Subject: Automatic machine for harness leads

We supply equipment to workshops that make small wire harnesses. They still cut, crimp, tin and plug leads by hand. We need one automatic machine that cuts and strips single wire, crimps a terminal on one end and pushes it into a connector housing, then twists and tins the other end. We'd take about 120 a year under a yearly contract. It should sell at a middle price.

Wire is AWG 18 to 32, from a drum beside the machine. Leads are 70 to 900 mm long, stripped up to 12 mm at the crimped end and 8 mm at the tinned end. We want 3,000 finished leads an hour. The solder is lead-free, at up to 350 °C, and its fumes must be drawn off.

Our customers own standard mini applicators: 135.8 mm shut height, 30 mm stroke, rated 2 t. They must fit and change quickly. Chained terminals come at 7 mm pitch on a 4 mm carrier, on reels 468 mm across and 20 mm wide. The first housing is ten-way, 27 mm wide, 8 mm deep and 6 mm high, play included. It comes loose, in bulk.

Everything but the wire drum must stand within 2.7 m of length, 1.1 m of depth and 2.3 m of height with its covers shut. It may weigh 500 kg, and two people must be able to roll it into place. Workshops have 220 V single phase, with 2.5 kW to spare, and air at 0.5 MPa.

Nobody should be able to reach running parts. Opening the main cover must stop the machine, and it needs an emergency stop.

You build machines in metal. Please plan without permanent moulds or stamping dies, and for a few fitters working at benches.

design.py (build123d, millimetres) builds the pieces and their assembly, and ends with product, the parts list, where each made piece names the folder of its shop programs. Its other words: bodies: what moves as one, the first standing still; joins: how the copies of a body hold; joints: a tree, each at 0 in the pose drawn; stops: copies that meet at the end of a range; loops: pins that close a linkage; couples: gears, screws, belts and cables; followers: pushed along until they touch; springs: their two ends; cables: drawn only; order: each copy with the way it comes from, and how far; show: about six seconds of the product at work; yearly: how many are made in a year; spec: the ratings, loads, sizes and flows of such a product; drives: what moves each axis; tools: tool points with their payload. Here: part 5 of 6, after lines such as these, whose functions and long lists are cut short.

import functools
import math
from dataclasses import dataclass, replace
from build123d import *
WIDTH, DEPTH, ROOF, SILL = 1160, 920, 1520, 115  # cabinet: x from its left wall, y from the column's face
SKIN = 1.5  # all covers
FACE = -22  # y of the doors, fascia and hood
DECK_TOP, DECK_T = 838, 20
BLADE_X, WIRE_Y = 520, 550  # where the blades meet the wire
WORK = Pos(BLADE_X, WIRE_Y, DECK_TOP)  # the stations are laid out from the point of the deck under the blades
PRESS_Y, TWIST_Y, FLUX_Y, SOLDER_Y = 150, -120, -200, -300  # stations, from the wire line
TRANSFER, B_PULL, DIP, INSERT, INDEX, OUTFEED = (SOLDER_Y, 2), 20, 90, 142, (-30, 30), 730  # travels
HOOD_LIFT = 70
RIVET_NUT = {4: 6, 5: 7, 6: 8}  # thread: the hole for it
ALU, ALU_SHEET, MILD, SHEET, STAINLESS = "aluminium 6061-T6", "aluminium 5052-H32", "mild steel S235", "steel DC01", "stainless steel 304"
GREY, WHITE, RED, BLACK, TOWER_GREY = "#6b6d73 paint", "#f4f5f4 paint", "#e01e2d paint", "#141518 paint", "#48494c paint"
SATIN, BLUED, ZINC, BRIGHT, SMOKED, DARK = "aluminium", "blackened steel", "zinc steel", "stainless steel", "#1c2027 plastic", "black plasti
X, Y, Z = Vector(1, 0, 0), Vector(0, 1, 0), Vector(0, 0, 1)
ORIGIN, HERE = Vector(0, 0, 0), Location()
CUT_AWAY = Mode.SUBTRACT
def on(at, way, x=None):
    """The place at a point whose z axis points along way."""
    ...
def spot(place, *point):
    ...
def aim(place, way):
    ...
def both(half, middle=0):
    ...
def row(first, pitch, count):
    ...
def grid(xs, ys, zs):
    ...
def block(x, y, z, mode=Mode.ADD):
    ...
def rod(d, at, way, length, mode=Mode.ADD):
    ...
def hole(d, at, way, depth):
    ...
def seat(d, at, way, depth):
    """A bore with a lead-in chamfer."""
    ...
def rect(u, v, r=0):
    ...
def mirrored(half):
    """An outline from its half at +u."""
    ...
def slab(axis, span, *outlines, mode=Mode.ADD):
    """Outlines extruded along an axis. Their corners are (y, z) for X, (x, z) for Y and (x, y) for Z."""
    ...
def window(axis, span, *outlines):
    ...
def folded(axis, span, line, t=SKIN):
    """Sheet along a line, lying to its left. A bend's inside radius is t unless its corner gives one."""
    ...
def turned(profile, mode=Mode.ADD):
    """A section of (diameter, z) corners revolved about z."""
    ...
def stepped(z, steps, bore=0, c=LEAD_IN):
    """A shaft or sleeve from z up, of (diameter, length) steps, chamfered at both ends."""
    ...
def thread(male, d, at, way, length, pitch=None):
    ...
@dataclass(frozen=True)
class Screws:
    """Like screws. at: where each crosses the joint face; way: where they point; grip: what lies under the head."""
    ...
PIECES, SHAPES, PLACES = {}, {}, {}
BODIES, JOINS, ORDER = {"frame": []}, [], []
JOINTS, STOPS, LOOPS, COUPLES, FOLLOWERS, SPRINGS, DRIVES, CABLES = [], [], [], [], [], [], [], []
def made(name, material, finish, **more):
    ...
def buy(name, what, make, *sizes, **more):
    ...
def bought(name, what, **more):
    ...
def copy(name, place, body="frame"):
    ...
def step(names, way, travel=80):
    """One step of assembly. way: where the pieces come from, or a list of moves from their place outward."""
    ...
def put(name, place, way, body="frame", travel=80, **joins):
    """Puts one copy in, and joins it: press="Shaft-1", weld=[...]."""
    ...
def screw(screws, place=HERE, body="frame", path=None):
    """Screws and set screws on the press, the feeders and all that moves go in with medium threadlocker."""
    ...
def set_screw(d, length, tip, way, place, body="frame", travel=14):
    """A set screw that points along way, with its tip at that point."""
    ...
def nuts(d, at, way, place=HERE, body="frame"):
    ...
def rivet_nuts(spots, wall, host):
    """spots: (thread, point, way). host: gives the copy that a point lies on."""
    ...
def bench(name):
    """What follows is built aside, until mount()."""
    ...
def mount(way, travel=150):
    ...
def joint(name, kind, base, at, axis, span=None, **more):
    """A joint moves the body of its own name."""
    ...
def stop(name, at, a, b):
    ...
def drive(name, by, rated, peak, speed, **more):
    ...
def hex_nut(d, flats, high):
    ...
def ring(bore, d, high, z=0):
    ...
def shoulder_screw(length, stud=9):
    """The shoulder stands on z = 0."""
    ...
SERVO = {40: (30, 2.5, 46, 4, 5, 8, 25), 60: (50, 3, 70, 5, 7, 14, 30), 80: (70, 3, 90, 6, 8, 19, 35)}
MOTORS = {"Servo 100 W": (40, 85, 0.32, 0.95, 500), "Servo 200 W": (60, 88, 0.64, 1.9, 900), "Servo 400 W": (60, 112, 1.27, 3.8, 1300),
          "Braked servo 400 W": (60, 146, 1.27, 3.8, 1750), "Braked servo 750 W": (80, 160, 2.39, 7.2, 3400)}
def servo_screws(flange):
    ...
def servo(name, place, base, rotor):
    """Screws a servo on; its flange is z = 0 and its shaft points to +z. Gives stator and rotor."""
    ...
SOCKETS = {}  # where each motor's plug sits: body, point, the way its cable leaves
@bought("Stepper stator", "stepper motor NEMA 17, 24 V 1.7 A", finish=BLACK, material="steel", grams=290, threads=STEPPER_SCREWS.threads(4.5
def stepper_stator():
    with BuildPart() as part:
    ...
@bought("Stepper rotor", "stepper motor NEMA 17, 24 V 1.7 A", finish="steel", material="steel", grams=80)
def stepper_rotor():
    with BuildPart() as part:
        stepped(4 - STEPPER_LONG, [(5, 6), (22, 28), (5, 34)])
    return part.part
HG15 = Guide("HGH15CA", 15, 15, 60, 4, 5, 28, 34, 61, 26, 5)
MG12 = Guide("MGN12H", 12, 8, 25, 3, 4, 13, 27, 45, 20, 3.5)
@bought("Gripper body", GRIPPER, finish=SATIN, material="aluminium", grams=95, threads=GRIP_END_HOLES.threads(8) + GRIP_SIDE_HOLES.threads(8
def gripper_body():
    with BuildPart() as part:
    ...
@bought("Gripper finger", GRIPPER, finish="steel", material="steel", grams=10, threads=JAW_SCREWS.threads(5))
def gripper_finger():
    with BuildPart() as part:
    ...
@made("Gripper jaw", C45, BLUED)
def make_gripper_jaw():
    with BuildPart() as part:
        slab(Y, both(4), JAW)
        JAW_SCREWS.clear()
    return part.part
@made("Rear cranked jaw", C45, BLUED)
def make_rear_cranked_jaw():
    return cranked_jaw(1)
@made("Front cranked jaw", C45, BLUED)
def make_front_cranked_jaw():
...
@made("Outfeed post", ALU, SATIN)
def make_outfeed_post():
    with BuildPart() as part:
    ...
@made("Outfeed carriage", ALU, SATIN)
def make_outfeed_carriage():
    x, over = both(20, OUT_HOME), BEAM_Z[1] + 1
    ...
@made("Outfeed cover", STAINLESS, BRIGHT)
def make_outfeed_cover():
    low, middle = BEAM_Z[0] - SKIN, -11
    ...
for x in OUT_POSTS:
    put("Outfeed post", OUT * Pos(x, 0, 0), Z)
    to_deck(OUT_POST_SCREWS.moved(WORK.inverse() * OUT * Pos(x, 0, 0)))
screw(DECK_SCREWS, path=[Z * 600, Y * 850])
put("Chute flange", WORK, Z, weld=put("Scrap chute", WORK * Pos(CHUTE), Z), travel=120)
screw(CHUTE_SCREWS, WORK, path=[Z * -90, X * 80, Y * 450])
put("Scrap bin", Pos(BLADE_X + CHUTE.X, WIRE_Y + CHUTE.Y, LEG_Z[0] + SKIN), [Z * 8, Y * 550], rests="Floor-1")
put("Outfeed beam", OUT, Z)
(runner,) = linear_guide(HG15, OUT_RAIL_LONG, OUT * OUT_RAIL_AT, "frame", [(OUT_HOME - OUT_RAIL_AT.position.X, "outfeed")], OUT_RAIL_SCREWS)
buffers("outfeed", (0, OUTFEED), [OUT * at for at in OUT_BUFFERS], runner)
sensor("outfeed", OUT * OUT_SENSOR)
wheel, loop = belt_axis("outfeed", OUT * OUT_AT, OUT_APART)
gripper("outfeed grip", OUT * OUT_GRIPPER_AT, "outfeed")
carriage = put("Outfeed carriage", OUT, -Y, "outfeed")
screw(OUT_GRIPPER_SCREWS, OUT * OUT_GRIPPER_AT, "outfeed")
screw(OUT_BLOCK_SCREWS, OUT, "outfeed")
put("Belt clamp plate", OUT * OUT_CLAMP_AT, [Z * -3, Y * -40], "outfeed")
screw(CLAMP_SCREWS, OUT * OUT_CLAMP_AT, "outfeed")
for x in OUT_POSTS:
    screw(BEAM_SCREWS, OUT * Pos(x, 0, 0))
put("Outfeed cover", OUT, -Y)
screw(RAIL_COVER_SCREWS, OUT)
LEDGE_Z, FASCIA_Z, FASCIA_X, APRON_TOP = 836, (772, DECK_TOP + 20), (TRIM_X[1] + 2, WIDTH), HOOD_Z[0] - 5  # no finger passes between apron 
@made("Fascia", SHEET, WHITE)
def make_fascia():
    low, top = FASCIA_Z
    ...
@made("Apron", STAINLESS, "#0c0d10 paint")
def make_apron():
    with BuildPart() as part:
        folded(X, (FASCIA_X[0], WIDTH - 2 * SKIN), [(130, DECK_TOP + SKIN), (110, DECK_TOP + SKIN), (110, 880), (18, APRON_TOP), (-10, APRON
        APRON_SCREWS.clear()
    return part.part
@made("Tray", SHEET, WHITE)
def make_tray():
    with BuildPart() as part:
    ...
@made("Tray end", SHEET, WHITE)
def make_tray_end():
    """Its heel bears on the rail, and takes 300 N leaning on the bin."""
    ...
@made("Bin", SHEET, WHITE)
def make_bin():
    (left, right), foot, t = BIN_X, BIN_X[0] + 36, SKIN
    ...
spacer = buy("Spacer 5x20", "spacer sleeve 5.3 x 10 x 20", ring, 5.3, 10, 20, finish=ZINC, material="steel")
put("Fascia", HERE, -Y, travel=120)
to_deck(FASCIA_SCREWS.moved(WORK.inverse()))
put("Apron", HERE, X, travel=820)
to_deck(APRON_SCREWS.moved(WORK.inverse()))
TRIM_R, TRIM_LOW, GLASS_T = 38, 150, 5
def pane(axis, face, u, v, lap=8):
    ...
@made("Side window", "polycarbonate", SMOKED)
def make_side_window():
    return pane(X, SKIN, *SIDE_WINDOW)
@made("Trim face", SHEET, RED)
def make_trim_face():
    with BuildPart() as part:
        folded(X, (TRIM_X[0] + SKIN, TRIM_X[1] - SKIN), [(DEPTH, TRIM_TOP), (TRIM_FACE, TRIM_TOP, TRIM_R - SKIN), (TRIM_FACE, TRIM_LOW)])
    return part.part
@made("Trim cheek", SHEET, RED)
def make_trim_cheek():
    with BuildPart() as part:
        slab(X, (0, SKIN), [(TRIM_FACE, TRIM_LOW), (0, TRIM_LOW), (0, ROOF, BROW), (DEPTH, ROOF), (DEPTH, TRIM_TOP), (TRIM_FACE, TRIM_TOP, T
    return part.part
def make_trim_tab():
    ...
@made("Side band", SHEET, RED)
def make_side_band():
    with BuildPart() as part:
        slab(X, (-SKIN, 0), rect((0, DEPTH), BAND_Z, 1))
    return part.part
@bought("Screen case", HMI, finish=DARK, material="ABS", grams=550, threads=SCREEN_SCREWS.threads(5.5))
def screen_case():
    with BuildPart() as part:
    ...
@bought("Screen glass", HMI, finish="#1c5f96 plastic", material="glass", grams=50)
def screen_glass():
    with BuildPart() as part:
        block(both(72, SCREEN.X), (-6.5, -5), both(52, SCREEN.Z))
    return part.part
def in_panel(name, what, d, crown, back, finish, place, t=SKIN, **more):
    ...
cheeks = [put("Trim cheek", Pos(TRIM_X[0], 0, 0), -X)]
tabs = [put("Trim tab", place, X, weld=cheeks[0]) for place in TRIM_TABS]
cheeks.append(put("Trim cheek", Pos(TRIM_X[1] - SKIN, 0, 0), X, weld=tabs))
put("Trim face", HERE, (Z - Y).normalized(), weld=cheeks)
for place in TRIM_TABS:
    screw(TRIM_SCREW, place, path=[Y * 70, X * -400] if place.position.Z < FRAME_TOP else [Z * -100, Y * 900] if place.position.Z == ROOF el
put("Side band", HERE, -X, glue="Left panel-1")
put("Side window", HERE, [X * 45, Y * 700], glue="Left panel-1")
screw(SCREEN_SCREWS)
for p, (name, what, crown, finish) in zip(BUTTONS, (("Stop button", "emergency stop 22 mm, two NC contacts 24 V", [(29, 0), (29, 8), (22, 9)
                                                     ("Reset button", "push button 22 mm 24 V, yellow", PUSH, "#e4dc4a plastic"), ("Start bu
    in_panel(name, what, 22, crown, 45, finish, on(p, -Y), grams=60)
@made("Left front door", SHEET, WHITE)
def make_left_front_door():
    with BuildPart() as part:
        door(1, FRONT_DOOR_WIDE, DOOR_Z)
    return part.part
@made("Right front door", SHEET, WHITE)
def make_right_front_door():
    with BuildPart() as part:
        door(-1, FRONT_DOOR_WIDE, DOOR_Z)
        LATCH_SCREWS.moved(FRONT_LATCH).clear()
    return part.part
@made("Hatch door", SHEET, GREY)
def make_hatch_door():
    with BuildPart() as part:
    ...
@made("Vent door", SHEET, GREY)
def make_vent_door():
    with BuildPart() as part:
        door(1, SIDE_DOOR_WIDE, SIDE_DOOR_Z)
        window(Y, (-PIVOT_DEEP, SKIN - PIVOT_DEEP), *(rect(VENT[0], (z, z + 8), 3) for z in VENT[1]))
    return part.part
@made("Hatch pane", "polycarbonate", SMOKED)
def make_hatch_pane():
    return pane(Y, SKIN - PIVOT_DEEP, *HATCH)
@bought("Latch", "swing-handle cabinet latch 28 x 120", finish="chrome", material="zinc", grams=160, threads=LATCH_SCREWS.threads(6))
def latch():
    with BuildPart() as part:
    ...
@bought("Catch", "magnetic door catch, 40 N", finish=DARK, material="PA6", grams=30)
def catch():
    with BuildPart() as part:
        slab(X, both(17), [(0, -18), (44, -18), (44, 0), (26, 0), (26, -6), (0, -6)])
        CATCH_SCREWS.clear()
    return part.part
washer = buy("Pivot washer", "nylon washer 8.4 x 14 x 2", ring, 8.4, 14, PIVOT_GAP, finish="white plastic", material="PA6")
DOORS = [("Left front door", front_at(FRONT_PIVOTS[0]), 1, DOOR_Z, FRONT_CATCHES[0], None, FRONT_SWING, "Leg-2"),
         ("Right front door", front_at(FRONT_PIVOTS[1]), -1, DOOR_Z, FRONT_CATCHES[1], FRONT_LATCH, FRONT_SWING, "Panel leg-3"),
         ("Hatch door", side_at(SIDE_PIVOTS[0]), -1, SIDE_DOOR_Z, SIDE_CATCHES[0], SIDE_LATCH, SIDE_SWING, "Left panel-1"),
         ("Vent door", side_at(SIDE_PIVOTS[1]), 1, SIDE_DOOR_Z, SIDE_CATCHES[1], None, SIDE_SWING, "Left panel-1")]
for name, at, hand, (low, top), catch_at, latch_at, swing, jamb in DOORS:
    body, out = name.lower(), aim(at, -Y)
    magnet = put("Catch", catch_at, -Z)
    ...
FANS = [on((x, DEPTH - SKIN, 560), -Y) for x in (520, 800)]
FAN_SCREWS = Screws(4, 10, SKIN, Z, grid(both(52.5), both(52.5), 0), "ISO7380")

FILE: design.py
INLETS = {name: on((WIDTH, y, z), X) for name, y, z in (("Isolator", 620, 620), ("Mains gland", 620, 260), ("Air inlet", 740, 260))}
OUTFEED_GAP = (POST_Y1 - POST / 2, (LEDGE_Z, 1060))
LAMP, STRIP_SLOT = Pos(1098, 272, ROOF), (both(15, REEL_X + 5), (845, 875))


@made("Rear panel", SHEET, GREY)
def make_rear_panel():
    with BuildPart() as part:
        slab(Y, (DEPTH - SKIN, DEPTH), rect(LONG, (SILL, ROOF - SKIN), 1))
        for fan in FANS:
            window(Y, (DEPTH - SKIN, DEPTH), *(rect(both(min(46, (56**2 - z * z) ** 0.5), fan.position.X), both(3, fan.position.Z + z), 2.5) for z in row(-45, 10, 10)))
        FAN_SCREWS.moved(*FANS).clear()
        REAR_SCREWS.clear()
    return part.part


@made("Right panel", SHEET, WHITE)
def make_right_panel():
    back, (low, top) = OUTFEED_GAP
    with BuildPart() as part:
        slab(X, (WIDTH - SKIN, WIDTH), [(SKIN, SILL), (DEPTH, SILL), (DEPTH, ROOF - SKIN), (SKIN, ROOF - SKIN, BROW), (SKIN, top), (back, top, 10), (back, low, 10), (SKIN, low)])
        RIGHT_SCREWS.clear()
        TRAY_SCREWS.clear()
        for name, d in zip(INLETS, (22, 20, 16)):
            hole(d + 0.4, INLETS[name].position, -X, SKIN)
    return part.part


@made("Roof", SHEET, WHITE)
def make_roof():
    with BuildPart() as part:
        slab(Z, (ROOF - SKIN, ROOF), rect((TRIM_X[1] + 0.5, WIDTH), (HINGE_RAIL_Y - POST / 2, DEPTH), 1))
        window(Z, (ROOF - SKIN, ROOF), rect(*STRIP_SLOT, 6))
        hole(20.4, LAMP.position, -Z, SKIN)
        for screws in (ROOF_SCREWS, HINGE_SCREWS.moved(*HOOD_HINGES), REEL_FOOT_SCREWS):
            screws.clear()
    return part.part


@bought("Fan", "fan 120 x 38, 24 V 6 W", finish=DARK, material="PBT", grams=280, threads=FAN_SCREWS.threads(12))
def fan():
    with BuildPart() as part:
        slab(Z, (0, 38), rect(both(60), both(60), 6))
        hole(114, ORIGIN, Z, 38)
        rod(46, (0, 0, 3), Z, 32)
        with Locations((0, 0, 19)), PolarLocations(39.5, 7):
            Box(37, 26, 1.5, rotation=(40, 0, 0))
        FAN_SCREWS.tap(12)
    return part.part


def gland():
    with BuildPart() as part:
        turned([(12, -12), (20, -12), (20, 0), (27, 0), (27, 5), (24, 5), (24, 20), (18, 25), (12, 25)])
    return part.part


def mains_gland(place, t=SKIN):
    put(buy("Mains gland", "cable gland M20 with cord grip, 6 to 12 mm", gland, finish=DARK, material="PA6", threads=[thread(True, 20, ORIGIN, -Z, 12, 1.5)]), place, aim(place, Z))
    put(buy("Panel nut M20", "lock nut M20 x 1.5", hex_nut, 20, 25, 5, finish=DARK, material="PA6", threads=[thread(False, 20, ORIGIN, Z, 5, 1.5)]), place * Pos(0, 0, -t - 5), aim(place, -Z), travel=70)


bench("right panel")
earth_point("right panel", on((WIDTH - SKIN, 500, 620), -X, -Z), put("Right panel", HERE, X))
mount(X, 350)
screw(RIGHT_SCREWS)
in_panel("Isolator", "lockable mains isolator 250 V 25 A", 22, [(64, 0), (64, 8), (46, 10), (46, 18), (16, 20), (16, 32), (0, 32)], 60, "#e8c31c plastic", INLETS["Isolator"], grams=180)
mains_gland(INLETS["Mains gland"])
in_panel("Air inlet", "bulkhead push-in union for 8 mm tube, M16 x 1.5", 16, [(21, 0), (21, 8), (14, 8), (14, 18), (8, 18), (8, 4), (0, 4)], 24, ZINC, INLETS["Air inlet"], grams=40)
bench("tray")
tray = put("Tray", HERE, Z)
put("Tray end", HERE, -X, weld=tray)
put("Bin", HERE, -Z, weld=tray)
mount([Z * -20, X * 400])
for at, z in ((TRAY_SCREWS.at[:1], 160), (TRAY_SCREWS.at[1:], -120)):  # one in the trough, two under the slope
    screw(replace(TRAY_SCREWS, at=at), path=[X * 20, Z * z, X * 480])
put("Roof", HERE, Z)
screw(ROOF_SCREWS)

# ================================================================ signal light and reel
LAMP_D, LAMP_TIERS = 36, (156, 206, 256, 303, 329)  # above the roof: green, amber, red, cap, top
TOWER_LIGHT = "three-tier signal light 24 V on a pole"
REEL_D, REEL_WIDE, DISC_T, ARM_D, ARM_R, HUB_LONG, HUB_D = 470, 20, 2, 16, 32, 28, 84
ARM_END = REEL_X + 2 * DISC_T + REEL_WIDE + HUB_LONG + 4
HUB_SCREWS = Screws(4, 8, DISC_T, Z, [Vector(0, 32), Vector(0, -32)], "ISO7380")


@bought("Lamp pole", TOWER_LIGHT, finish=BLUED, material="aluminium", grams=200, threads=[thread(True, 20, ORIGIN, -Z, 14, 1.5)])
def lamp_pole():
    top = LAMP_TIERS[0]
    with BuildPart() as part:
        turned([(0, -14), (20, -14), (20, 0), (40, 0), (40, 6), (24, 12), (24, top - 45), (LAMP_D + 4, top - 6), (LAMP_D + 4, top), (0, top)])
    return part.part


def lamp_tier(low, top, d):
    with BuildPart() as part:
        turned([(0, low), (d, low), (d, top, 0.5 if d == LAMP_D else 9), (0, top)])
    return part.part


@made("Reel foot", MILD, BLACK)
def make_reel_foot():
    with BuildPart() as part:
        stepped(0, [(74, 8), (32, 30)], ARM_D + 0.1)
        REEL_FOOT_SCREWS.moved(Pos(-REEL_POLE_X, -REEL_Y, -ROOF)).clear()
        hole(6, grid(0, 0, (16, 30)), Y, 16)
    return part.part


@made("Reel arm", MILD, "#3c3d41 paint")
def make_reel_arm():
    with BuildPart() as part:
        with BuildLine(Plane.XZ):
            FilletPolyline((0, 0), (0, REEL_Z - ROOF), (ARM_END - REEL_POLE_X, REEL_Z - ROOF), radius=ARM_R)
        with BuildSketch():
            Circle(ARM_D / 2)
        sweep()
    return part.part


@made("Reel hub", ALU, BLACK)
def make_reel_hub():
    with BuildPart() as part:
        turned([(ARM_D + 0.1, 0), (HUB_D, 0), (HUB_D, 11), (72, 13), (34, 16), (30, HUB_LONG), (ARM_D + 0.1, HUB_LONG)])
        HUB_SCREWS.tap()
        hole(5, (0, 0, 22), X, 17)
    return part.part


@made("Reel disc", ALU_SHEET, "#a4a4a8 paint")
def make_reel_disc():
    with BuildPart() as part:
        rod(REEL_D, ORIGIN, -Z, DISC_T)
        hole(ARM_D + 1, ORIGIN, -Z, DISC_T)
        HUB_SCREWS.clear()
    return part.part


@bought("Terminal reel", "reel of chained crimp terminals", finish="#17171a plastic", material="card", grams=2500, prop=True)
def terminal_reel():
    with BuildPart() as part:
        turned([(ARM_D + 0.5, 3), (80, 3), (80, 0), (REEL_D - 2, 0), (REEL_D - 2, REEL_WIDE), (80, REEL_WIDE), (80, REEL_WIDE - 3), (ARM_D + 0.5, REEL_WIDE - 3)])
    return part.part


lenses = zip(("Green lamp", "Amber lamp", "Red lamp", "Lamp cap"), ("#3f9a3c plastic", "#d9d22c plastic", "#dd2a22 plastic", DARK), LAMP_TIERS, LAMP_TIERS[1:], (LAMP_D, LAMP_D, LAMP_D, LAMP_D + 6))
step([copy("Lamp pole", LAMP), *(copy(buy(name, TOWER_LIGHT, lamp_tier, low, top, d, finish=finish, material="PC", grams=30), LAMP) for name, finish, low, top, d in lenses)], Z)
put("Panel nut M20", LAMP * Pos(0, 0, -SKIN - 5), -Z, travel=70)
at = Pos(REEL_POLE_X, REEL_Y, ROOF)
put("Reel foot", at, Z)
screw(REEL_FOOT_SCREWS)
put("Reel arm", at, Z)
for z in (16, 30):
    set_screw(6, 8, (0, ARM_D / 2, z), -Y, at)
for x, way in ((REEL_X, -X), (REEL_X + 2 * DISC_T + REEL_WIDE + 1, X)):  # 1 mm of side play for the reel
    at = on((x, REEL_Y, REEL_Z), way, Y)
    bench(f"reel cheek at {x}")
    put("Reel hub", at, way)
    put("Reel disc", at, -way)
    screw(HUB_SCREWS, at)
    mount(X, 110)
    set_screw(5, 6, (ARM_D / 2, 0, 22), -X, at)
    if way.X < 0:
        put("Terminal reel", on((x + DISC_T, REEL_Y, REEL_Z), X), X)

# ================================================================ hood
HOOD_X, HOOD_R, HOOD_BACK = (TRIM_X[1] + 3, WIDTH), 36, 196
HOOD_MID = sum(HOOD_X) / 2
WINDOW_HALF, WINDOW_Z, NOTCH, HANDLE = 377, (1050, 1452), (276, 238, 1086), (258, 226, 1027, 1058)  # half widths at foot and top, then heights
HOOD_AXIS = HOOD_HINGES[0].position
LEAF_SCREWS = Screws(5, 10, 3 + SKIN, -Z, grid(both(15), -22, HOOD_Z[1] - SKIN - HOOD_AXIS.Z), "ISO7380")
STRUT_EYE, STRUT_OUT, STRUT_BARREL, BRACKET_T = Vector(0, -75, -90), 18, 230, 6  # its upper eye from the hinge
STRUT_FOOT, STRUT_HEAD = Vector(0, POST_Y0, STRUT_FOOT_Z), Vector(0, HOOD_AXIS.Y, HOOD_AXIS.Z) + STRUT_EYE
STRUT_SHUT = (STRUT_HEAD - STRUT_FOOT).length
STRUT_STROKE = (STRUT_HEAD - STRUT_EYE + STRUT_EYE.rotate(Axis.X, -HOOD_LIFT) - STRUT_FOOT).length - STRUT_SHUT
HINGE, STRUT = "offset hinge 50, zinc", "friction gas spring 80 N with 60 N of friction, stops anywhere"  # the pair is within 4 N m of the hood's weight, and its friction holds 12


@made("Hood", SHEET, WHITE)
def make_hood():
    low, top = HOOD_Z
    opening = mirrored([(NOTCH[1], NOTCH[2], 6), (NOTCH[0], WINDOW_Z[0], 6), (WINDOW_HALF, WINDOW_Z[0], 4), (WINDOW_HALF, WINDOW_Z[1], 14)])
    grip = mirrored([(HANDLE[0] - 5, HANDLE[2] + 3, 1), (HANDLE[1] + 6, HANDLE[3] - 10, 3)])
    with BuildPart() as part:
        folded(X, HOOD_X, [(HOOD_BACK, top), (FACE, top, HOOD_R - SKIN), (FACE, low), (FACE + 18, low)])
        window(Y, (FACE, FACE + SKIN), *([(HOOD_MID + u, *rest) for u, *rest in corners] for corners in (opening, grip)))
        for hinge in HOOD_HINGES:
            LEAF_SCREWS.moved(hinge).clear()
    return part.part


@made("Hood cheek", SHEET, WHITE)
def make_hood_cheek():
    front, top = FACE + SKIN, HOOD_Z[1] - SKIN
    with BuildPart() as part:
        slab(X, (WIDTH - SKIN, WIDTH), [(front, HOOD_Z[0] + SKIN, SKIN), (0, HOOD_Z[0] + SKIN), (0, ROOF, BROW + SKIN), (HOOD_BACK, ROOF), (HOOD_BACK, top), (front, top, HOOD_R - SKIN)])
    return part.part


@made("Hood handle", SHEET, WHITE)
def make_hood_handle():
    foot, crown, low, top = HANDLE
    with BuildPart() as part:
        folded(Y, (FACE - 16, FACE), [(HOOD_MID - foot, low), (HOOD_MID - crown, top), (HOOD_MID + crown, top), (HOOD_MID + foot, low)], 3)
    return part.part


@made("Hood window", "polycarbonate", SMOKED)
def make_hood_window():
    return pane(Y, FACE + SKIN, both(WINDOW_HALF - 3, HOOD_MID), (HANDLE[2] + 5, WINDOW_Z[1]))


@made("Strut bracket", MILD, WHITE)
def make_strut_bracket():
    y, z, top = STRUT_HEAD.Y, STRUT_HEAD.Z, HOOD_Z[1] - SKIN
    with BuildPart() as part:
        slab(X, both(BRACKET_T / 2), [(y - 11, z - 11, 9), (y + 11, z - 11, 9), (y + 30, top), (y - 30, top)])
        hole(6, (-BRACKET_T / 2, y, z), X, BRACKET_T)
    return part.part


@bought("Hinge foot", HINGE, finish=ZINC, material="zinc", grams=90)
def hinge_foot():
    with BuildPart() as part:
        block(both(25), (7, 34), (ROOF - HOOD_AXIS.Z, -2))
        for x in ((-25, -12.1), (12.1, 25)):
            slab(X, x, [(-3.5, -3.5, 3), (8, -3.5), (8, 3.5, 3), (-3.5, 3.5, 3)])
        rod(4, (-25, 0, 0), X, 50)
        HINGE_SCREWS.clear()
    return part.part


@bought("Hinge leaf", HINGE, finish=ZINC, material="zinc", grams=40)
def hinge_leaf():
    low = HOOD_Z[1] - HOOD_AXIS.Z
    with BuildPart() as part:
        block(both(25), (-32, -9), (low, low + 3))
        block(both(12), (-9, 0), (low, low + 3))
        rod(8, (-12, 0, 0), X, 24)
        hole(4.06, (-12, 0, 0), X, 24)
        LEAF_SCREWS.clear()
    return part.part


@bought("Strut barrel", STRUT, finish=BLACK, material="steel", grams=170)
def strut_barrel():
    with BuildPart() as part:
        stepped(6, [(8, 8), (18, STRUT_BARREL - 14)])
        rod(15, (0.1 - STRUT_OUT, 0, 0), X, STRUT_OUT + 5.8)
        hole(8.05, (-STRUT_OUT, 0, 0), X, 30)
        hole(14, (0, 0, 30), Z, STRUT_BARREL - 45)
        hole(8.05, (0, 0, 30), Z, STRUT_BARREL)
    return part.part


@bought("Strut rod", STRUT, finish="chrome", material="steel", grams=110)
def strut_rod():
    piston = STRUT_BARREL - 15 - STRUT_STROKE
    with BuildPart() as part:
        stepped(piston - 10, [(13.95, 10), (8, STRUT_SHUT - piston - 6)])
        rod(15, (-5.9, 0, STRUT_SHUT), X, 11.8)
        hole(8.05, (-6, 0, STRUT_SHUT), X, 12)
    return part.part

@bought("Hood buffer", "adjustable rubber buffer 12 x 42, M6 stud", finish="black rubber", material="steel", grams=25, threads=[thread(True, 6, ORIGIN, -Z, 10)])
def hood_buffer():
    with BuildPart() as part:
        stepped(-10, [(6, 10), (12, HOOD_BUFFER.Y - FACE - SKIN)])
    return part.part


SWITCH_GAP, MAGNET_T, PANE_BACK = 4, 7, HOOD_SWITCH.position.Y - FACE - SKIN - GLASS_T


@bought("Hood switch", "coded magnetic safety switch 24 V, two channels, acts within 8 mm", finish="#e8c31c plastic", material="PBT", grams=40)
def hood_switch():
    with BuildPart() as part:
        slab(Z, (0, SWITCH_SCREWS.grip), rect((-14, PANE_BACK - MAGNET_T - SWITCH_GAP), both(10), 2))
        SWITCH_SCREWS.clear()
    return part.part


@bought("Switch magnet", "coded magnet for the safety switch", finish="#e8c31c plastic", material="PBT", grams=10)
def switch_magnet():
    with BuildPart() as part:
        block((PANE_BACK - MAGNET_T, PANE_BACK), both(10), (0, SWITCH_SCREWS.grip))
    return part.part


bumper = put("Hood buffer", on(HOOD_BUFFER, -Y), -Y)
put("Hood switch", HOOD_SWITCH, -X, travel=30)
screw(SWITCH_SCREWS, HOOD_SWITCH)
bench("hood")
hood = put("Hood", HERE, Z, "hood")
put("Hood cheek", HERE, X, "hood", weld=hood)
put("Hood handle", HERE, -Y, "hood", weld=hood)
for x, side in STRUT_POSTS.values():
    put("Strut bracket", Pos(x + side * (STRUT_OUT - 6 - BRACKET_T / 2), 0, 0), -Z, "hood", weld=hood)
glass = put("Hood window", HERE, Y, "hood", 40, glue=hood)
put("Switch magnet", HOOD_SWITCH, Y, "hood", 40, glue=glass)
earth_point("hood", on((1070, 140, HOOD_Z[1] - SKIN), -Z, Y), hood, "hood")
for place in HOOD_HINGES:
    step([copy("Hinge foot", place), copy("Hinge leaf", place, "hood")], Z)
    screw(LEAF_SCREWS, place, "hood")
    nuts(5, LEAF_SCREWS.at, -Z, place, "hood")
mount([Y * -25, Z * 110, Y * -300])
for place in HOOD_HINGES:
    screw(HINGE_SCREWS, place)
for name, (x, side) in STRUT_POSTS.items():
    along = (STRUT_HEAD - STRUT_FOOT).normalized()
    at = on(STRUT_FOOT + X * (x + side * STRUT_OUT), along, X * side)
    pair = step([copy("Strut barrel", at, name), copy("Strut rod", at, name + " rod")], X * side, 40)
    put(shoulder_screw(24), on(STRUT_FOOT + X * x, X * side), X * side, travel=40)
    put(shoulder_screw(12, 6), on(spot(at, -6, 0, STRUT_SHUT), X * side), X * side, "hood", 30)
    joint(name, "hinge", "frame", at.position, X)
    joint(name + " rod", "slide", name, at.position, along, (0, STRUT_STROKE))
    LOOPS.append({"between": [name + " rod", "hood"], "at": spot(at, 0, 0, STRUT_SHUT), "axis": X})
joint("hood", "hinge", "frame", HOOD_AXIS, -X, (0, HOOD_LIFT), holds_by=pair)
stop("hood", 0, hood, bumper)
stop("hood", HOOD_LIFT, *pair)
bench("rear panel")
put("Rear panel", HERE, Y)
for place in FANS:
    put("Fan", place, -Y)
    screw(FAN_SCREWS, place)
mount(Y)
screw(REAR_SCREWS)

# ================================================================ prefeeder tower, in TOWER
TOWER = Pos(-572, 610, 0)
TOWER_X, TOWER_Y, TOWER_Z, TOWER_T = 155, 100, (75, 887), 2  # half sizes, foot and top of the shell, sheet
CAP_X, CAP_Z, CAP_BEVEL, CAP_SLOT = 148, (TOWER_Z[1] + TOWER_T, 1058), (20, 23), 996
TOWER_BAND, LOUVRES, PLATE_HALF, CONTROL_Z, HATCH_Z, PEEP = (466, 504), row(552, 18, 17), 97, (512, 808), (111, 313), (68, (142, 279))
OUTRIGGER_TIP, OUTRIGGER_ROOT, OUTRIGGER_T = Vector(175, 156), Vector(120, 60), 8
TOWER_SWITCHES = {"Mains switch": (Vector(46, 0, 742), 46, 48), "Run switch": (Vector(48, 0, 664), 26, 34)}
DISPLAY = (Vector(0, 0, 600), 94, 18)


def tower_screws(way, at):
    return Screws(4, 8, TOWER_T, way, at, "ISO7380")


CONTROL_SCREWS = tower_screws(Y, grid(both(PLATE_HALF - 10), -TOWER_Y, (CONTROL_Z[0] + 10, sum(CONTROL_Z) / 2, CONTROL_Z[1] - 10)))
PEEP_SCREWS = tower_screws(Y, grid(both(PLATE_HALF - 10), -TOWER_Y, (HATCH_Z[0] + 10, HATCH_Z[1] - 10)))
BACK_SCREWS = tower_screws(-Y, grid(both(TOWER_X - 15), TOWER_Y, (120, 480, 850)) + grid(both(100), TOWER_Y, CAP_Z[0] + 15))
GRAB_X, GRAB_HIGH, GRAB_D, GRAB_R = 46, 30, 6, 10
GRAB_SCREWS = Screws(3, 8, TOWER_T, Z, grid(both(GRAB_X, 24), 0, CAP_Z[1]))
CAPSTAN_Y, CAPSTAN_D, CAPSTAN_Z = WIRE_Y - TOWER.position.Y, 70, 945
CAPSTAN_WALL = (CAPSTAN_Y + 10, CAPSTAN_Y + 20)
CAPSTAN_AT = on((0, CAPSTAN_WALL[1], CAPSTAN_Z), -Y)
CAPSTAN_WALL_SCREWS = Screws(5, 12, TOWER_T, Z, grid(both(60), sum(CAPSTAN_WALL) / 2, CAP_Z[0]))
TOWER_ROLLERS = Screws(4, 20, 14, Y, grid(both(85), CAPSTAN_WALL[0], CAPSTAN_Z + CAPSTAN_D / 2 - 8))
WIRE_SENSOR = on((-60, CAPSTAN_WALL[0], CAPSTAN_Z + 10), -Y, Z)
TOWER_EARTH = Screws(5, 12, 1 + TOWER_T, Z, [Vector(-100, 40, CAP_Z[0])])
TOWER_DRIVE_AT, TOWER_INLET = on((0, TOWER_Y, 640), -Y), on((0, TOWER_Y + TOWER_T, 160), Y)
TOWER_DRIVE_SCREWS = Screws(4, 10, TOWER_T + UNIT_FOOT, Z, [p + Z * UNIT_FOOT for p in unit_screws("Servo drive 400 W").at], "ISO7380").moved(TOWER_DRIVE_AT)
TOWER_NUTS = threads_for(CONTROL_SCREWS, PEEP_SCREWS, BACK_SCREWS)  # rivet nuts
SHELL_NUTS, CAP_NUTS = [nut for nut in TOWER_NUTS if nut[1].Z < CAP_Z[0]], [nut for nut in TOWER_NUTS if nut[1].Z > CAP_Z[0]]
CAP_TABS = [on((x, TOWER_T - TOWER_Y + 8 - SKIN, CAP_Z[0]), Z, Y) for x in both(115)]
CAP_TAB_SCREW = Screws(4, 6, TOWER_T, Z, [ORIGIN], "ISO7380")
TOWER_GROMMET = Vector(70, 20, TOWER_Z[1])


def tower_line(grow, back):
    x, y, r = TOWER_X + grow, TOWER_Y + grow, TOWER_T * (2 if grow else 1)
    return [(-x, back), (-x, -y, r), (x, -y, r), (x, back)]


@made("Tower shell", SHEET, TOWER_GREY)
def make_tower_shell():
    with BuildPart() as part:
        folded(Z, TOWER_Z, [(28 - TOWER_X, TOWER_Y), *tower_line(0, TOWER_Y), (TOWER_X - 28, TOWER_Y)], TOWER_T)
        window(Y, (-TOWER_Y, TOWER_T - TOWER_Y), *(rect(both(PLATE_HALF - 18), (low + 18, top - 18), 4) for low, top in (CONTROL_Z, HATCH_Z)))
        window(X, both(TOWER_X), *(rect(both(72), (z, z + 8), 3) for z in LOUVRES))
        for d, p, way in SHELL_NUTS:
            seat(RIVET_NUT[d], p, way, TOWER_T)
    return part.part


@made("Tower band", SHEET, RED)
def make_tower_band():
    with BuildPart() as part:
        folded(Z, TOWER_BAND, tower_line(SKIN, TOWER_Y - 4))
    return part.part


@made("Tower base", MILD, TOWER_GREY)
def make_tower_base():
    with BuildPart() as part:
        slab(Z, (TOWER_Z[0] - 4, TOWER_Z[0]), rect(both(TOWER_X), both(TOWER_Y), 4))
    return part.part


@made("Tower deck", SHEET, TOWER_GREY)
def make_tower_deck():
    with BuildPart() as part:
        slab(Z, (TOWER_Z[1], CAP_Z[0]), rect(both(TOWER_X), both(TOWER_Y), 4))
        hole(34, TOWER_GROMMET, Z, TOWER_T)  # for the motor's cable
        CAP_TAB_SCREW.moved(*CAP_TABS).clear()
        CAPSTAN_WALL_SCREWS.clear()
        TOWER_EARTH.clear()
    return part.part


@made("Outrigger", MILD, BLACK)
def make_outrigger():
    with BuildPart() as part:
        slab(Z, (0, OUTRIGGER_T), [(-16, -16, 12), ((OUTRIGGER_TIP - OUTRIGGER_ROOT).length, -16), ((OUTRIGGER_TIP - OUTRIGGER_ROOT).length, 16), (-16, 16, 12)])
        hole(10, ORIGIN, Z, OUTRIGGER_T)
    return part.part


@bought("Tower foot", "levelling foot M10 x 100, base 40", finish=ZINC, material="steel", grams=110, threads=[thread(True, 10, (0, 0, 16), Z, 89)])
def tower_foot():
    with BuildPart() as part:
        turned([(0, 0), (40, 0), (40, 4), (16, 10), (10, 14), (10, 105), (0, 105)])
    return part.part


def cap_line(inset, low):
    y, top, (dy, dz) = TOWER_Y - inset, CAP_Z[1] - inset, CAP_BEVEL
    return [(y, low), (y, top - dz + 0.6 * inset), (y - dy + 0.6 * inset, top), (dy - y - 0.6 * inset, top), (-y, top - dz + 0.6 * inset), (-y, low)]


@made("Tower cap", SHEET, TOWER_GREY)
def make_tower_cap():
    with BuildPart() as part:
        folded(X, both(CAP_X - TOWER_T), cap_line(0, CAP_Z[0]), TOWER_T)
        for d, p, way in CAP_NUTS:
            seat(RIVET_NUT[d], p, way, TOWER_T)
        GRAB_SCREWS.clear()
    return part.part


@made("Tower cap cheek", SHEET, TOWER_GREY)
def make_tower_cap_cheek():
    edge = TOWER_Y - 12
    with BuildPart() as part:
        slab(X, (0, TOWER_T), [*cap_line(0, CAP_Z[0]), (-edge, CAP_Z[0]), (-edge, CAP_SLOT, 4), (edge, CAP_SLOT, 4), (edge, CAP_Z[0])])
    return part.part


@made("Tower handle", STAINLESS, BRIGHT)
def make_tower_handle():
    with BuildPart() as part:
        with BuildLine(Plane.XZ):
            FilletPolyline((-GRAB_X, 0), (-GRAB_X, GRAB_HIGH), (GRAB_X, GRAB_HIGH), (GRAB_X, 0), radius=GRAB_R)
        with BuildSketch():
            with Locations((-GRAB_X, 0)):
                Circle(GRAB_D / 2)
        sweep()
        hole(3, grid(both(GRAB_X), 0, 0), Z, 8)
    return part.part


@made("Tower back", SHEET, TOWER_GREY)
def make_tower_back():
    with BuildPart() as part:
        slab(Y, (TOWER_Y, TOWER_Y + TOWER_T), mirrored([(TOWER_X - 4, TOWER_Z[0], 2), (TOWER_X - 4, TOWER_Z[1], 2), (115, TOWER_Z[1], 4), (115, CAP_Z[0] + 28, 4)]))
        BACK_SCREWS.clear()
        TOWER_DRIVE_SCREWS.clear()
        hole(20.4, TOWER_INLET.position, -Y, TOWER_T)
    return part.part


PLATE_FACE = (-TOWER_Y - TOWER_T, -TOWER_Y)


@made("Tower control plate", SHEET, TOWER_GREY)
def make_tower_control_plate():
    with BuildPart() as part:
        slab(Y, PLATE_FACE, rect(both(PLATE_HALF), CONTROL_Z, 4))
        window(Y, PLATE_FACE, *(rect(both(wide / 2 - 2.9, p.X), both(high / 2 - 2.9, p.Z)) for p, wide, high in (*TOWER_SWITCHES.values(), DISPLAY)))
        CONTROL_SCREWS.clear()
    return part.part


@made("Tower hatch", SHEET, TOWER_GREY)
def make_tower_hatch():
    with BuildPart() as part:
        slab(Y, PLATE_FACE, rect(both(PLATE_HALF), HATCH_Z, 4))
        window(Y, PLATE_FACE, rect(both(PEEP[0]), PEEP[1], 2))
        PEEP_SCREWS.clear()
    return part.part


@made("Tower pane", "polycarbonate", SMOKED)
def make_tower_pane():
    return pane(Y, -TOWER_Y, both(PEEP[0]), PEEP[1])


def snap_in(wide, high, rocker):
    """A bezel on z = 0, its body with two barbs behind the panel."""
    w, h = wide / 2 - 3, high / 2 - 3
    with BuildPart() as part:
        slab(Z, (0, 3), rect(both(wide / 2), both(high / 2), 2))
        slab(X, both(w), mirrored([(h, -24), (h, -10), (h + 0.6, -TOWER_T), (h, -TOWER_T), (h, 0)]))
        if rocker:
            block(both(w - 2), both(h - 2), (1, 3), CUT_AWAY)
    return part.part


def switch_rocker(wide, high):
    h = high / 2 - 5
    with BuildPart() as part:
        slab(X, both(wide / 2 - 5), [(-h, 1), (h, 1), (h, 8), (0, 5), (-h, 4)])
    return part.part


@made("Capstan wall", ALU, BLACK)
def make_capstan_wall():
    with BuildPart() as part:
        slab(Y, CAPSTAN_WALL, [(-100, CAP_Z[0]), (100, CAP_Z[0]), (100, CAPSTAN_Z + 42, 8), (-100, CAPSTAN_Z + 42, 8)])
        seat(SERVO[60][0], CAPSTAN_AT.position, -Y, 10)
        for screws in (servo_screws(60).moved(CAPSTAN_AT), TOWER_ROLLERS, SENSOR_SCREW.moved(WIRE_SENSOR)):
            screws.tap(10)
        CAPSTAN_WALL_SCREWS.tap()
    return part.part


@made("Capstan", ALU, BLACK)
def make_capstan():
    """The wire takes one turn round it."""
    rim = CAPSTAN_D + 8
    with BuildPart() as part:
        turned([(14.02, 12), (rim, 12), (rim, 14), (CAPSTAN_D, 14), (CAPSTAN_D, 26), (rim, 26), (rim, 28), (14.02, 28)])
        hole(6, (0, 0, 20), X, CAPSTAN_D / 2)
    return part.part


@bought("Tower grommet", "cable bush 34 / 30 for 2 mm sheet", finish="black rubber", material="rubber")
def tower_grommet():
    with BuildPart() as part:
        turned([(30, 0), (34, 0), (34, TOWER_T), (39, TOWER_T), (39, TOWER_T + 1.5), (30, TOWER_T + 1.5)])
    return part.part

PIECES["Cap tab"], SHAPES["Cap tab"] = {**PIECES["Trim tab"], "finish": TOWER_GREY}, make_trim_tab
in_tower = lambda spots: [(d, spot(TOWER, p), way) for d, p, way in spots]
shell = put("Tower shell", TOWER, Z)
base = put("Tower base", TOWER, -Z, weld=shell)
put("Tower grommet", TOWER * Pos(TOWER_GROMMET), Z, press=put("Tower deck", TOWER, Z, weld=shell))
rivet_nuts(in_tower(SHELL_NUTS), TOWER_T, lambda p: shell)
for sx, sy in ((1, 1), (1, -1), (-1, -1), (-1, 1)):
    tip, root = (Vector(sx * p.X, sy * p.Y) for p in (OUTRIGGER_TIP, OUTRIGGER_ROOT))
    put("Outrigger", TOWER * on(tip + Z * (TOWER_Z[0] - 4 - OUTRIGGER_T), Z, root - tip), -Z, travel=20, weld=base)
for sx, sy in ((1, 1), (1, -1), (-1, -1), (-1, 1)):
    at = TOWER * Pos(sx * OUTRIGGER_TIP.X, sy * OUTRIGGER_TIP.Y, 0)
    put("Tower foot", at, -Z, travel=50)
    put("Thin nut M10", at * Pos(0, 0, TOWER_Z[0] - 4), Z)
put("Tower band", TOWER, -Y, travel=220, glue=shell)  # by foam tape
bench("capstan unit")
put("Capstan wall", TOWER, Z)
capstan_motor = servo("Servo 200 W", TOWER * CAPSTAN_AT, "frame", "prefeeder")
put("Capstan", TOWER * CAPSTAN_AT, -Y, "prefeeder")
set_screw(6, 8, (7, 0, 20), -X, TOWER * CAPSTAN_AT, "prefeeder", 40)
sleeve = buy("Spacer 4x6", "spacer sleeve 4.3 x 7 x 6", ring, 4.3, 7, 6, finish=ZINC, material="steel")
for piece, out in ((sleeve, 0), ("Straightener roller", 6)):
    step([copy(piece, TOWER * on(p - Y * out, -Y)) for p in TOWER_ROLLERS.at], -Y, 30)
screw(TOWER_ROLLERS, TOWER)
sensor("wire", TOWER * WIRE_SENSOR)
mount(Z)
screw(CAPSTAN_WALL_SCREWS, TOWER)
earth_stud(TOWER_EARTH, TOWER)
joint("prefeeder", "hinge", "frame", spot(TOWER, CAPSTAN_AT.position), Y)
drive("prefeeder", capstan_motor, *MOTORS["Servo 200 W"][2:4], 3600)
bench("tower cap")
cap = put("Tower cap", TOWER, Z)
for x in (-CAP_X, CAP_X - TOWER_T):
    put("Tower cap cheek", TOWER * Pos(x, 0, 0), X * math.copysign(1, x), weld=cap)
for place in CAP_TABS:
    put("Cap tab", TOWER * place, -Z, weld=cap)
rivet_nuts(in_tower(CAP_NUTS), TOWER_T, lambda p: cap)
put("Tower handle", TOWER * Pos(sum(GRAB_SCREWS.at, ORIGIN) / 2), Z)
screw(GRAB_SCREWS, TOWER)
mount(Z)
screw(CAP_TAB_SCREW.moved(*CAP_TABS), TOWER, path=[Z * -30, Y * 300])
bench("tower controls")
plate = put("Tower control plate", TOWER, -Y)
for name, (p, wide, high) in TOWER_SWITCHES.items():
    what, at = f"snap-in rocker switch 250 V 4 A, {wide} x {high}" + ", with circuit breaker" * name.startswith("Mains"), TOWER * on(p + Y * PLATE_FACE[0], -Y)
    bezel, _ = step([copy(buy(name, what, snap_in, wide, high, True, finish=DARK, material="PA6", grams=20), at),
                     copy(buy(name + " rocker", what, switch_rocker, wide, high, finish="#e8283c plastic", material="PC", grams=4), at)], -Y, 40)
    JOINS.append([bezel, plate, "snap"])
put(buy("Speed display", "snap-in speed display 24 V", snap_in, *DISPLAY[1:], False, finish=DARK, material="PA6", grams=40), TOWER * on(DISPLAY[0] + Y * PLATE_FACE[0], -Y), -Y, snap=plate)
earth_point("control plate", TOWER * on((-50, PLATE_FACE[1], 730), Y, Z), plate)
mount(-Y)
screw(CONTROL_SCREWS, TOWER)
bench("tower hatch")
put("Tower pane", TOWER, Y, glue=put("Tower hatch", TOWER, -Y))
mount(-Y)
screw(PEEP_SCREWS, TOWER)
bench("tower back")
put("Tower back", TOWER, Y)
put("Servo drive 400 W", TOWER * TOWER_DRIVE_AT, -Y)
screw(TOWER_DRIVE_SCREWS, TOWER)
nuts(4, TOWER_DRIVE_SCREWS.at, -Y, TOWER)
mains_gland(TOWER * TOWER_INLET, TOWER_T)
mount(Y, 200)
screw(BACK_SCREWS, TOWER)

# ================================================================ cables and air
# Supply rails
#   220 V 16 A: cord, isolator, breaker C16, filter. It feeds the 24 V supply and the fume extractor (fuse T2), which stay on, and the contactor.
#   220 V behind two poles of the contactor, 11 A with all in use at once, which the PLC holds to 9.3 A: nine servo drives, the feeder controller (fuse T2) and the heater's relay (fuse T2).
#   24 V 14.6 A from the power supply, 7 A in use: PLC, screen, safety relay, temperature controller, fans.
#   24 V behind the contactor's third pole: stepper drivers, and the interface board with the valves and the dump valve.
#   Air 0.5 MPa: inlet, service unit, manifold, then to three grippers, two cylinders and the slide table. The twister runs at 0.1 MPa.
#   The tower has its own 220 V cord, 4 A breaker switch and drive, which its wire sensor starts and stops.
#   Earth: a stud and a wire each for plate, frame, deck, right panel, hood and doors; the heater has its own lead.
# Drivers and inputs
#   Each servo: its own drive (10 A peak, the press 17 A), by one hybrid cable for power, earth, encoder and brake. The drives switch the brakes.
#   Each stepper: its own 2.2 A driver. Valves, flux pump and solder feeder: the interface board's eight 0.5 A outputs.
#   Home, stroke, run-out, terminal and housing sensors, pressure switch, start and reset buttons: PLC inputs. Signal light: PLC outputs.
#   Stop button and hood switch: the safety relay, which opens the contactor, and so cuts every drive of the cabinet and vents the air.
POWER, SIGNAL, AIR, EARTH = "#e07818 plastic", "#808488 plastic", "#2878d0 plastic", "#9ac81e plastic"
LANES = [Vector(0, 0), *(Vector(r, 0).rotate(Axis.Z, a) for r, count in ((8, 6), (16, 12)) for a in row(0, 360 / count, count))]  # places in a grommet
TAKEN = dict.fromkeys(GROMMETS, 0)


def way(start, *moves, place=HERE):
    """Corners from a point. Each move is an axis and the coordinate, in that place, to go to."""
    corners = [Vector(start)]
    for axis, to in moves:
        corners.append(corners[-1] + axis * (to + (place.position - corners[-1]).dot(axis)))
    return corners


def rounded(d, body, corners):
    """The points at both ends of each bend. A jog too short for two bends is run through on a slant."""
    corners = [p for k, p in enumerate(corners) if not k or (p - corners[k - 1]).length > 0.01]
    while jogs := [k for k in range(1, len(corners) - 2) if (corners[k + 1] - corners[k]).length < 6.5 * d]:
        corners[jogs[0] : jogs[0] + 2] = [(corners[jogs[0]] + corners[jogs[0] + 1]) / 2]
    legs = [b - a for a, b in zip(corners, corners[1:])]
    room = [leg.length * (0.98 if k in (0, len(legs) - 1) else 0.49) for k, leg in enumerate(legs)]
    points = [[body, corners[0], legs[0].normalized()]]
    for k, p in enumerate(corners[1:-1]):
        a, b, r = legs[k].normalized(), legs[k + 1].normalized(), min(5 * d + 4, room[k], room[k + 1])
        points += [[body, p - a * r, a], [body, p + b * r, b]]
    return points + [[body, corners[-1], legs[-1].normalized()]]


def cable(d, finish, *runs):
    """runs: (body, corners). Between two runs the cable hangs in a free loop."""
    CABLES.append({"d": d, "finish": finish, "through": [point for run in runs for point in rounded(d, *run)]})


def plug(unit, side=1, offset=0):
    name, at = MOUNTED[unit]
    _, wide, high, deep, _, _ = UNITS[name]
    return spot(at, 10 - wide / 2, side * high / 4 + offset, deep)


def terminal(unit, number, side=1):
    _, wide, deep, _, _, x = DIN_UNITS[unit]
    return spot(PLATE, x - wide / 2 + 6 + 11 * number, DIN_ROW + 34 * side, 0.65 * deep)


def board_terminal(x, side):
    return spot(BOARD_AT, x, side * (BOARD_SIZE[1] / 2 - 8), BOARD_LIFT + 1.6)


def valve(number):
    return spot(MOUNTED["valves"][1], 20 * number - 50, UNITS["Valve manifold"][2] / 2, 30)


def to_unit(corners, end):
    """On from under the deck, through the plate's slot, to a unit on it."""
    lane = len(CABLES) % 7
    if end.Y > PLATE_Y:
        return corners[:-1] + way(corners[-1], (Z, CABLE_Z - 35), (Y, end.Y), (X, end.X), (Z, end.Z))
    front, behind = PLATE_Y - 185 - 5 * lane, min(corners[-1].Y, PLATE_Y + 100 + 10 * lane)
    return corners[:-1] + way(corners[-1], (Z, CABLE_Z - 6 + 2 * lane), (Y, behind if behind > PLATE_Y - 100 else front), (X, end.X), (Y, front), (Z, end.Z), (Y, end.Y))


def lead(d, finish, start, moves, grommet, end, body="frame", loop=0, between=()):
    """From a part on the deck down through a grommet. Its moves are filled in where they name no coordinate.
    loop: the height over the grommet at which a moving part's loop comes down."""
    lane = GROMMETS[grommet] + LANES[TAKEN[grommet]]
    TAKEN[grommet] += 1
    corners = way(start, *(move if isinstance(move, tuple) else (move, lane.dot(move)) for move in moves), place=WORK)
    down = [spot(WORK, lane + Z * loop)] if loop else corners
    cable(d, finish, *([(body, corners), *between] if loop else []), ("frame", to_unit(down + [spot(WORK, lane - Z * 100)], end)))


def to_plate(corners, end):
    """On to the front of the plate, and to a terminal there."""
    return corners[:-1] + way(corners[-1], (Y, PLATE_Y - 175 - 4 * (len(CABLES) % 5)), (X, end.X), (Z, end.Z), (Y, end.Y))


def jumper(d, finish, a, b):
    front = min(a.Y, b.Y, PLATE_Y - (150 if max(a.Z, b.Z) > DUCT_ROWS[0] else 110)) - 4 * d - 2 * (len(CABLES) % 5)
    cable(d, finish, ("frame", way(a, (Y, front), (X, b.X), (Z, b.Z), (Y, b.Y))))


def on_carriage(number):
    """Up the insert pillar and out under the plate, to where the carriage's loop hangs."""
    return "transfer", way(spot(WORK, PILLAR_X[0] + 4 + 6 * number, PILLAR_Y[0] - 5, 125), (Z, INSERT_PLATE_Z[0] - 5), (X, CARRIAGE_LOOP_X), place=WORK)


CARRIAGE_LOOP_X = 392
socket = lambda name: SOCKETS[name][1]
for axis, moves, grommet, loop in (("traverse", [(Z, 100), X, Y], "feed", 0), ("strip pull", [(Z, 240)], "feed", 260), ("feed", [(Z, 260)], "feed", 260),
                                   ("press", [(Y, 240), (Z, 300), (Y, 60), X, (Z, 120), Y], "press", 0), ("insert", [(Z, 290), (X, CARRIAGE_LOOP_X + 10)], "index", 130),
                                   ("index", [(Z, 90), X, Y], "index", 0), ("outfeed", [(X, 560), (Z, 30), (Y, -240), X, Y], "index", 0)):
    lead(7, POWER, socket(axis + " rotor"), moves, grommet, plug(axis), SOCKETS[axis + " rotor"][0], loop)
for axis, move in (("cutter", (X, -80)), ("transfer", (Y, -310))):
    corners = way(socket(axis + " rotor"), move, place=WORK)
    cable(7, POWER, ("frame", to_unit(corners + corners[-1:], plug(axis))))
lead(4, SIGNAL, socket("twist rotor"), [(Z, 60), (Y, -160), X, Y], "tin", plug("twist"))
lead(4, SIGNAL, socket("scraper"), [X, Y], "tin", plug("scraper"))
lead(4, SIGNAL, socket("dip rotor"), [(X, 144), (Y, -80)], "index", plug("dip"), "end B pull", 100, [on_carriage(0)])
for number, (name, moves, grommet, loop) in enumerate((
        ("traverse", [(Y, 350), (Z, 90), X, Y], "feed", 0), ("strip pull", [(X, -250), (Z, 240)], "feed", 260),
        ("stroke", [(Z, 520), (Y, 60), X, (Z, 120), Y], "press", 0), ("terminal", [(Z, 20), (Y, 220), (X, 222), Y, X], "press", 0),
        ("insert", [(X, CARRIAGE_LOOP_X)], "index", 110), ("housing", [(Z, 120), X, Y], "press", 0),
        ("index", [(Y, -165), (Z, 75), X, Y], "index", 0), ("transfer", [(Y, -310), (X, 400), (Z, 26), X, Y], "index", 0),
        ("outfeed", [(X, 70), (Z, 48), (X, 178), (Y, -383), X, Y], "index", 0)), 5):
    lead(3, SIGNAL, socket(name + " sensor"), moves, grommet, terminal("PLC", number), SOCKETS[name + " sensor"][0], loop)
cable(3, SIGNAL, ("frame", to_unit(way(socket("cutter sensor"), (Z, HIGH_RAIL), (X, BLADE_X + 80), (Z, CABLE_Z)), terminal("PLC", 14))))
lead(3, SIGNAL, socket("run-out sensor"), [(Z, 130), (Y, 60), (Z, 240)], "feed", terminal("PLC", 2), "traverse", 260)
lead(4, SIGNAL, spot(HOOD_SWITCH, -14, 0, 6), [(Y, -470), (Z, 300), (Y, -225), (Z, 100), X, Y], "index", terminal("Safety relay", 0))
lead(4, SIGNAL, spot(LAMP, 0, 0, -14), [(Z, 600), (Y, -235), (Z, 125), X, Y], "index", terminal("PLC", 15))
lead(5, BLACK, spot(WORK * BOWL_AT, 0, -79, 70), [Y, X], "press", plug("feeders", 1, 8))
lead(4, BLACK, spot(WORK * FEEDER_AT, 10, 0, 100), [(X, 235), Y, X], "press", plug("feeders", 1, -8))
lead(4, "white fabric", spot(WORK * POT_AT, -POT_D / 2, 0, HEATER_Z + 2), [(X, -54), (Y, -240), X, Y], "tin", plug("heater"))  # glass-fibre insulation, good for 450 C
lead(2, "#9ac81e fabric", spot(WORK * POT_AT, -POT_D / 2, 2, HEATER_Z), [(X, -54), (Y, -240), X, Y], "tin", terminal("Terminal strip", 10))
lead(3, EARTH, spot(WORK, DECK_EARTH.heads()[0] + X * 5 + Z), [X, (Z, 30), Y], "tin", terminal("Terminal strip", 11))
lead(2, "#49a34a fabric", spot(WORK * POT_AT, -POT_D / 2, 0, HEATER_Z - 2), [(X, -54), (Y, -240), X, Y], "tin", terminal("Temperature controller", 0))
lead(4, SIGNAL, spot(WORK * PUMP_AT, 0, 46, 30), [(Y, -105), (X, -180), Y, X], "tin", board_terminal(40, 1))
lead(3, SIGNAL, spot(WORK * SOLDER_FEEDER_AT, 0, 21, 60), [Y, X], "tin", board_terminal(45, 1))

lead(4, AIR, socket("chuck"), [(X, 85), (Z, 290)], "index", valve(0), "insert", 120, [("transfer", way(spot(WORK, 260, INSERT_Y + 15, 300), (X, CARRIAGE_LOOP_X), place=WORK))])
lead(4, AIR, socket("escapement"), [X, (Z, 108), Y], "press", valve(1))
lead(4, AIR, socket("twist cone"), [(X, -175), Y, (Z, 80), X], "tin", valve(2))
lead(4, AIR, spot(WORK, TABLE_X[1], CARRIAGE_Y, TABLE_Z[0] + 9), [(X, 150), (Y, -80)], "index", valve(3), "transfer", 90, [on_carriage(1)])
lead(4, AIR, spot(WORK * B_GRIPPER_AT, 8, 0, 0), [(Z, 85)], "index", valve(4), "dip", 80,
     [("end B pull", way(spot(WORK, 85, 8, 76), (X, 144), (Y, -80), place=WORK)), on_carriage(2)])
lane = GROMMETS["index"] + LANES[TAKEN["index"]]
OUT_LOOP_X, OUT_LOOP_Y = 112, -385  # the outfeed's loop hangs under its carriage, in front of all that the transfer carries
cable(4, AIR, ("outfeed", way(socket("outfeed grip"), (X, OUT_LOOP_X), (Z, 136), place=WORK) + [spot(WORK, OUT_LOOP_X, OUT_LOOP_Y, z) for z in (115, 95)]),
      ("frame", to_unit(way(spot(WORK, OUT_LOOP_X + OUTFEED / 2, OUT_LOOP_Y, 70), (X, 550), (Y, -230), (Z, 110), (X, lane.X), (Y, lane.Y), (Z, -100), place=WORK), valve(5))))
service = MOUNTED["air"][1]
cable(8, AIR, ("frame", way(spot(INLETS["Air inlet"], 0, 0, -24), (X, service.position.X), (Y, spot(service, 0, 0, 30).Y), (Z, spot(service, 0, -75, 0).Z))))
manifold = spot(MOUNTED["valves"][1], -UNITS["Valve manifold"][1] / 2, 0, 30)
cable(8, AIR, ("frame", way(spot(service, 25, 0, 30), (X, (service.position.X - 25 + manifold.X) / 2), (Z, manifold.Z), (X, manifold.X))))
cable(3, SIGNAL, ("frame", to_plate(way(plug("air"), (Y, PLATE_Y + 110), (X, PLATE_X[1] + 32)), terminal("PLC", 1))))  # the pressure switch
cable(FUME_D, "#b8bcc0 plastic", ("frame", way(spot(WORK, FUME + Z * FUME_RISE[0]), (Z, 740))), ("frame", [spot(FUME_UNIT, 60, 35, z) for z in (360, 325)]))
cable(3, "clear", ("frame", way(spot(WORK * BOTTLE_AT, 0, 0, 148), (Z, 175), (X, -270), (Z, 110), (Y, -181), (Z, 47.5), place=WORK)))
cable(3, "clear", ("frame", way(spot(WORK * PUMP_AT, 10, -11, 47.5), (Z, BATH + 6), (X, -45), (Y, FLUX_Y), (X, -12), place=WORK)))  # behind the scraper's sweep
cable(3, "steel", ("frame", way(spot(WORK * SOLDER_FEEDER_AT, 22, 0, BATH + 36), (X, -24), (Y, SOLDER_Y - 14), (Z, BATH + 17), place=WORK)))  # the feeder's guide tube aims the solder wire at the melt
strip_y = sum(STRIP_SLOT[1]) / 2  # the chain of terminals, from the reel to the anvil
cable(0.3, "brass", ("frame", way((REEL_X + 12, strip_y, REEL_Z - 0.68 * REEL_D / 2), (Z, ROOF - 80))),
      ("frame", [spot(PRESS, ANVIL_X, TRACK_Y[1] + 81.5 + y, z) for y, z in ((0, 410), (0, STRIP_Z + 80), (-20, STRIP_Z + 24), (-80, STRIP_Z + 0.2), (-163, STRIP_Z + 0.2))]))
cable(CARRIER_D + 3, "clear", ("frame", [spot(WORK, CARRIER + Z * z) for z in (CARRIER_RISE[0], -190)]),  # the spent carrier's hose ends beside the scrap chute
      ("frame", [spot(WORK, CARRIER.X, CHUTE.Y + CHUTE_SIDE / 2 + 6, CHUTE_Z[0] + z) for z in (40, 0)]))

for p, end in zip(BUTTONS, (terminal("Safety relay", 1), terminal("PLC", 16), terminal("PLC", 17))):
    cable(4, SIGNAL, ("frame", to_unit(way(p + Y * 45, (Y, 59), (Z, FRAME_TOP)), end)))
cable(6, SIGNAL, ("frame", to_unit(way(SCREEN + Vector(28, 32, -30), (Y, 59), (Z, FRAME_TOP)), terminal("PLC", 18))))
for fan, offset in zip(FANS, both(6)):
    cable(4, SIGNAL, ("frame", to_unit(way(spot(fan, 45, 45, 38), (Y, DEPTH - 80), (Z, CABLE_Z)), plug("24 V", -1, offset))))
gland_at, isolator_at = INLETS["Mains gland"], INLETS["Isolator"]
PLUG_D = 36
CORD_END = Vector(WIDTH + 90, gland_at.position.Y + 150, PLUG_D / 2)


@bought("Mains plug", "mains plug 250 V 16 A, with earth", finish=DARK, material="PVC", grams=70)
def mains_plug():
    with BuildPart() as part:
        turned([(0, 0), (14, 0), (18, 20), (PLUG_D, 32), (PLUG_D, 52), (0, 52)])
        rod(4.8, [Vector(0, 9.5, 52), *grid(both(9.5), -4, 52)], Z, 19)
    return part.part


put("Mains plug", on(CORD_END, Y), Z)
cable(10, "black rubber", ("frame", way(CORD_END, (Y, gland_at.position.Y), (Z, gland_at.position.Z), (X, WIDTH - 115), (Z, isolator_at.position.Z - 4), (X, WIDTH - 60))))
cable(6, BLACK, ("frame", to_unit(way(spot(isolator_at, 0, 0, -60) + Z * 5, (X, WIDTH - 100), (Z, CABLE_Z)), terminal("Breaker", 0))))
fuse = terminal("Fuse holder", 2, -1)
cable(5, BLACK, ("frame", way(spot(FUME_UNIT, 90, -85, 180), (X, fuse.X), (Z, fuse.Z), (Y, fuse.Y))))
for a, b in ((terminal("Breaker", 0, -1), plug("filter")), (plug("filter", -1, 6), terminal("Contactor", 0)), (plug("filter", -1, -6), plug("24 V", 1, 10)),
             (terminal("Contactor", 0, -1), terminal("Terminal strip", 0, -1)), (terminal("Breaker", 2, -1), terminal("Fuse holder", 2)),
             (terminal("Terminal strip", 1, -1), terminal("Fuse holder", 0)), (terminal("Fuse holder", 0, -1), plug("heater", -1, 4)),
             (terminal("Terminal strip", 2, -1), terminal("Fuse holder", 1)), (terminal("Fuse holder", 1, -1), plug("feeders", -1, -18))):
    jumper(5, BLACK, a, b)
for number, unit in enumerate((*SERVO_AXES, "press")):
    jumper(4, BLACK, terminal("Terminal strip", number), plug(unit, -1, -18))
for a, b in zip((terminal("PLC", 0), *(plug(unit, -1, 18) for unit in SERVO_AXES)), (plug(unit, -1) for unit in (*SERVO_AXES, "press"))):
    jumper(3, "#49a34a plastic", a, b)  # the motion bus
jumper(4, RED, plug("24 V", 1, -10), terminal("Terminal strip", 3, -1))
for number, end in enumerate((terminal("PLC", 0, -1), terminal("Safety relay", 0, -1), terminal("Temperature controller", 0, -1), terminal("Contactor", 2)), 4):
    jumper(4, RED, terminal("Terminal strip", number, -1), end)
jumper(4, RED, terminal("Contactor", 2, -1), terminal("Terminal strip", 9))
for number, end in enumerate((board_terminal(-40, -1), *(plug(unit, -1, -8) for unit in STEPPER_AXES)), 8):
    jumper(4, RED, terminal("Terminal strip", number, -1), end)
for a, b in ((terminal("Safety relay", 1, -1), terminal("Contactor", 3, -1)), (terminal("Temperature controller", 3, -1), plug("heater", -1, -4)), (terminal("PLC", 18, -1), board_terminal(28, -1)),
             *((terminal("PLC", number, -1), plug(unit, -1, 8)) for number, unit in enumerate(STEPPER_AXES, 4))):
    jumper(3, SIGNAL, a, b)
cable(5, SIGNAL, ("frame", way(board_terminal(22, 1), (Y, PLATE_Y - 100), (X, PLATE_X[1] + 25), (Y, PLATE_Y + 110), (X, plug("valves", -1).X), (Z, plug("valves", -1).Z), (Y, plug("valves", -1).Y))))
jumper(3, EARTH, terminal("Terminal strip", 12, -1), spot(PLATE, EARTH_SCREW.heads()[0] + Z * 5))
earth = terminal("Terminal strip", 12)
for name in ("frame", "right panel", "hood", *(door[0].lower() for door in DOORS)):
    body, lug, at = SOCKETS[name + " earth"]
    tail = [lug, spot(at, 30, 0, 2), spot(at, 30, 0, 36)]
    if body == "frame":
        cable(3, EARTH, (body, to_plate(tail, earth)))
    elif body == "hood":
        lead(3, EARTH, lug, [(Y, tail[1].Y - WIRE_Y), (Z, tail[2].Z - DECK_TOP)], "index", earth, body, 70,
             [("frame", way(Vector(lug.X, HINGE_RAIL_Y - 15, ROOF - 70), (Y, 325), (Z, DECK_TOP + 110)))])
    else:
        cable(3, EARTH, (body, tail), ("frame", to_plate([spot(at, 70, 0, 85), spot(at, 170, 0, 85)], earth)))

drive_plug = lambda side, offset: spot(TOWER * TOWER_DRIVE_AT, -12, side * 37.5 + offset, UNITS["Servo drive 400 W"][3])
behind = lambda p, x=0: spot(TOWER, p.X + x, PLATE_FACE[0] + 24, p.Z)
mains, run = (p for p, _, _ in TOWER_SWITCHES.values())
tower_plug = spot(TOWER, 90, 230, PLUG_D / 2)
put("Mains plug", on(tower_plug, X), Z)
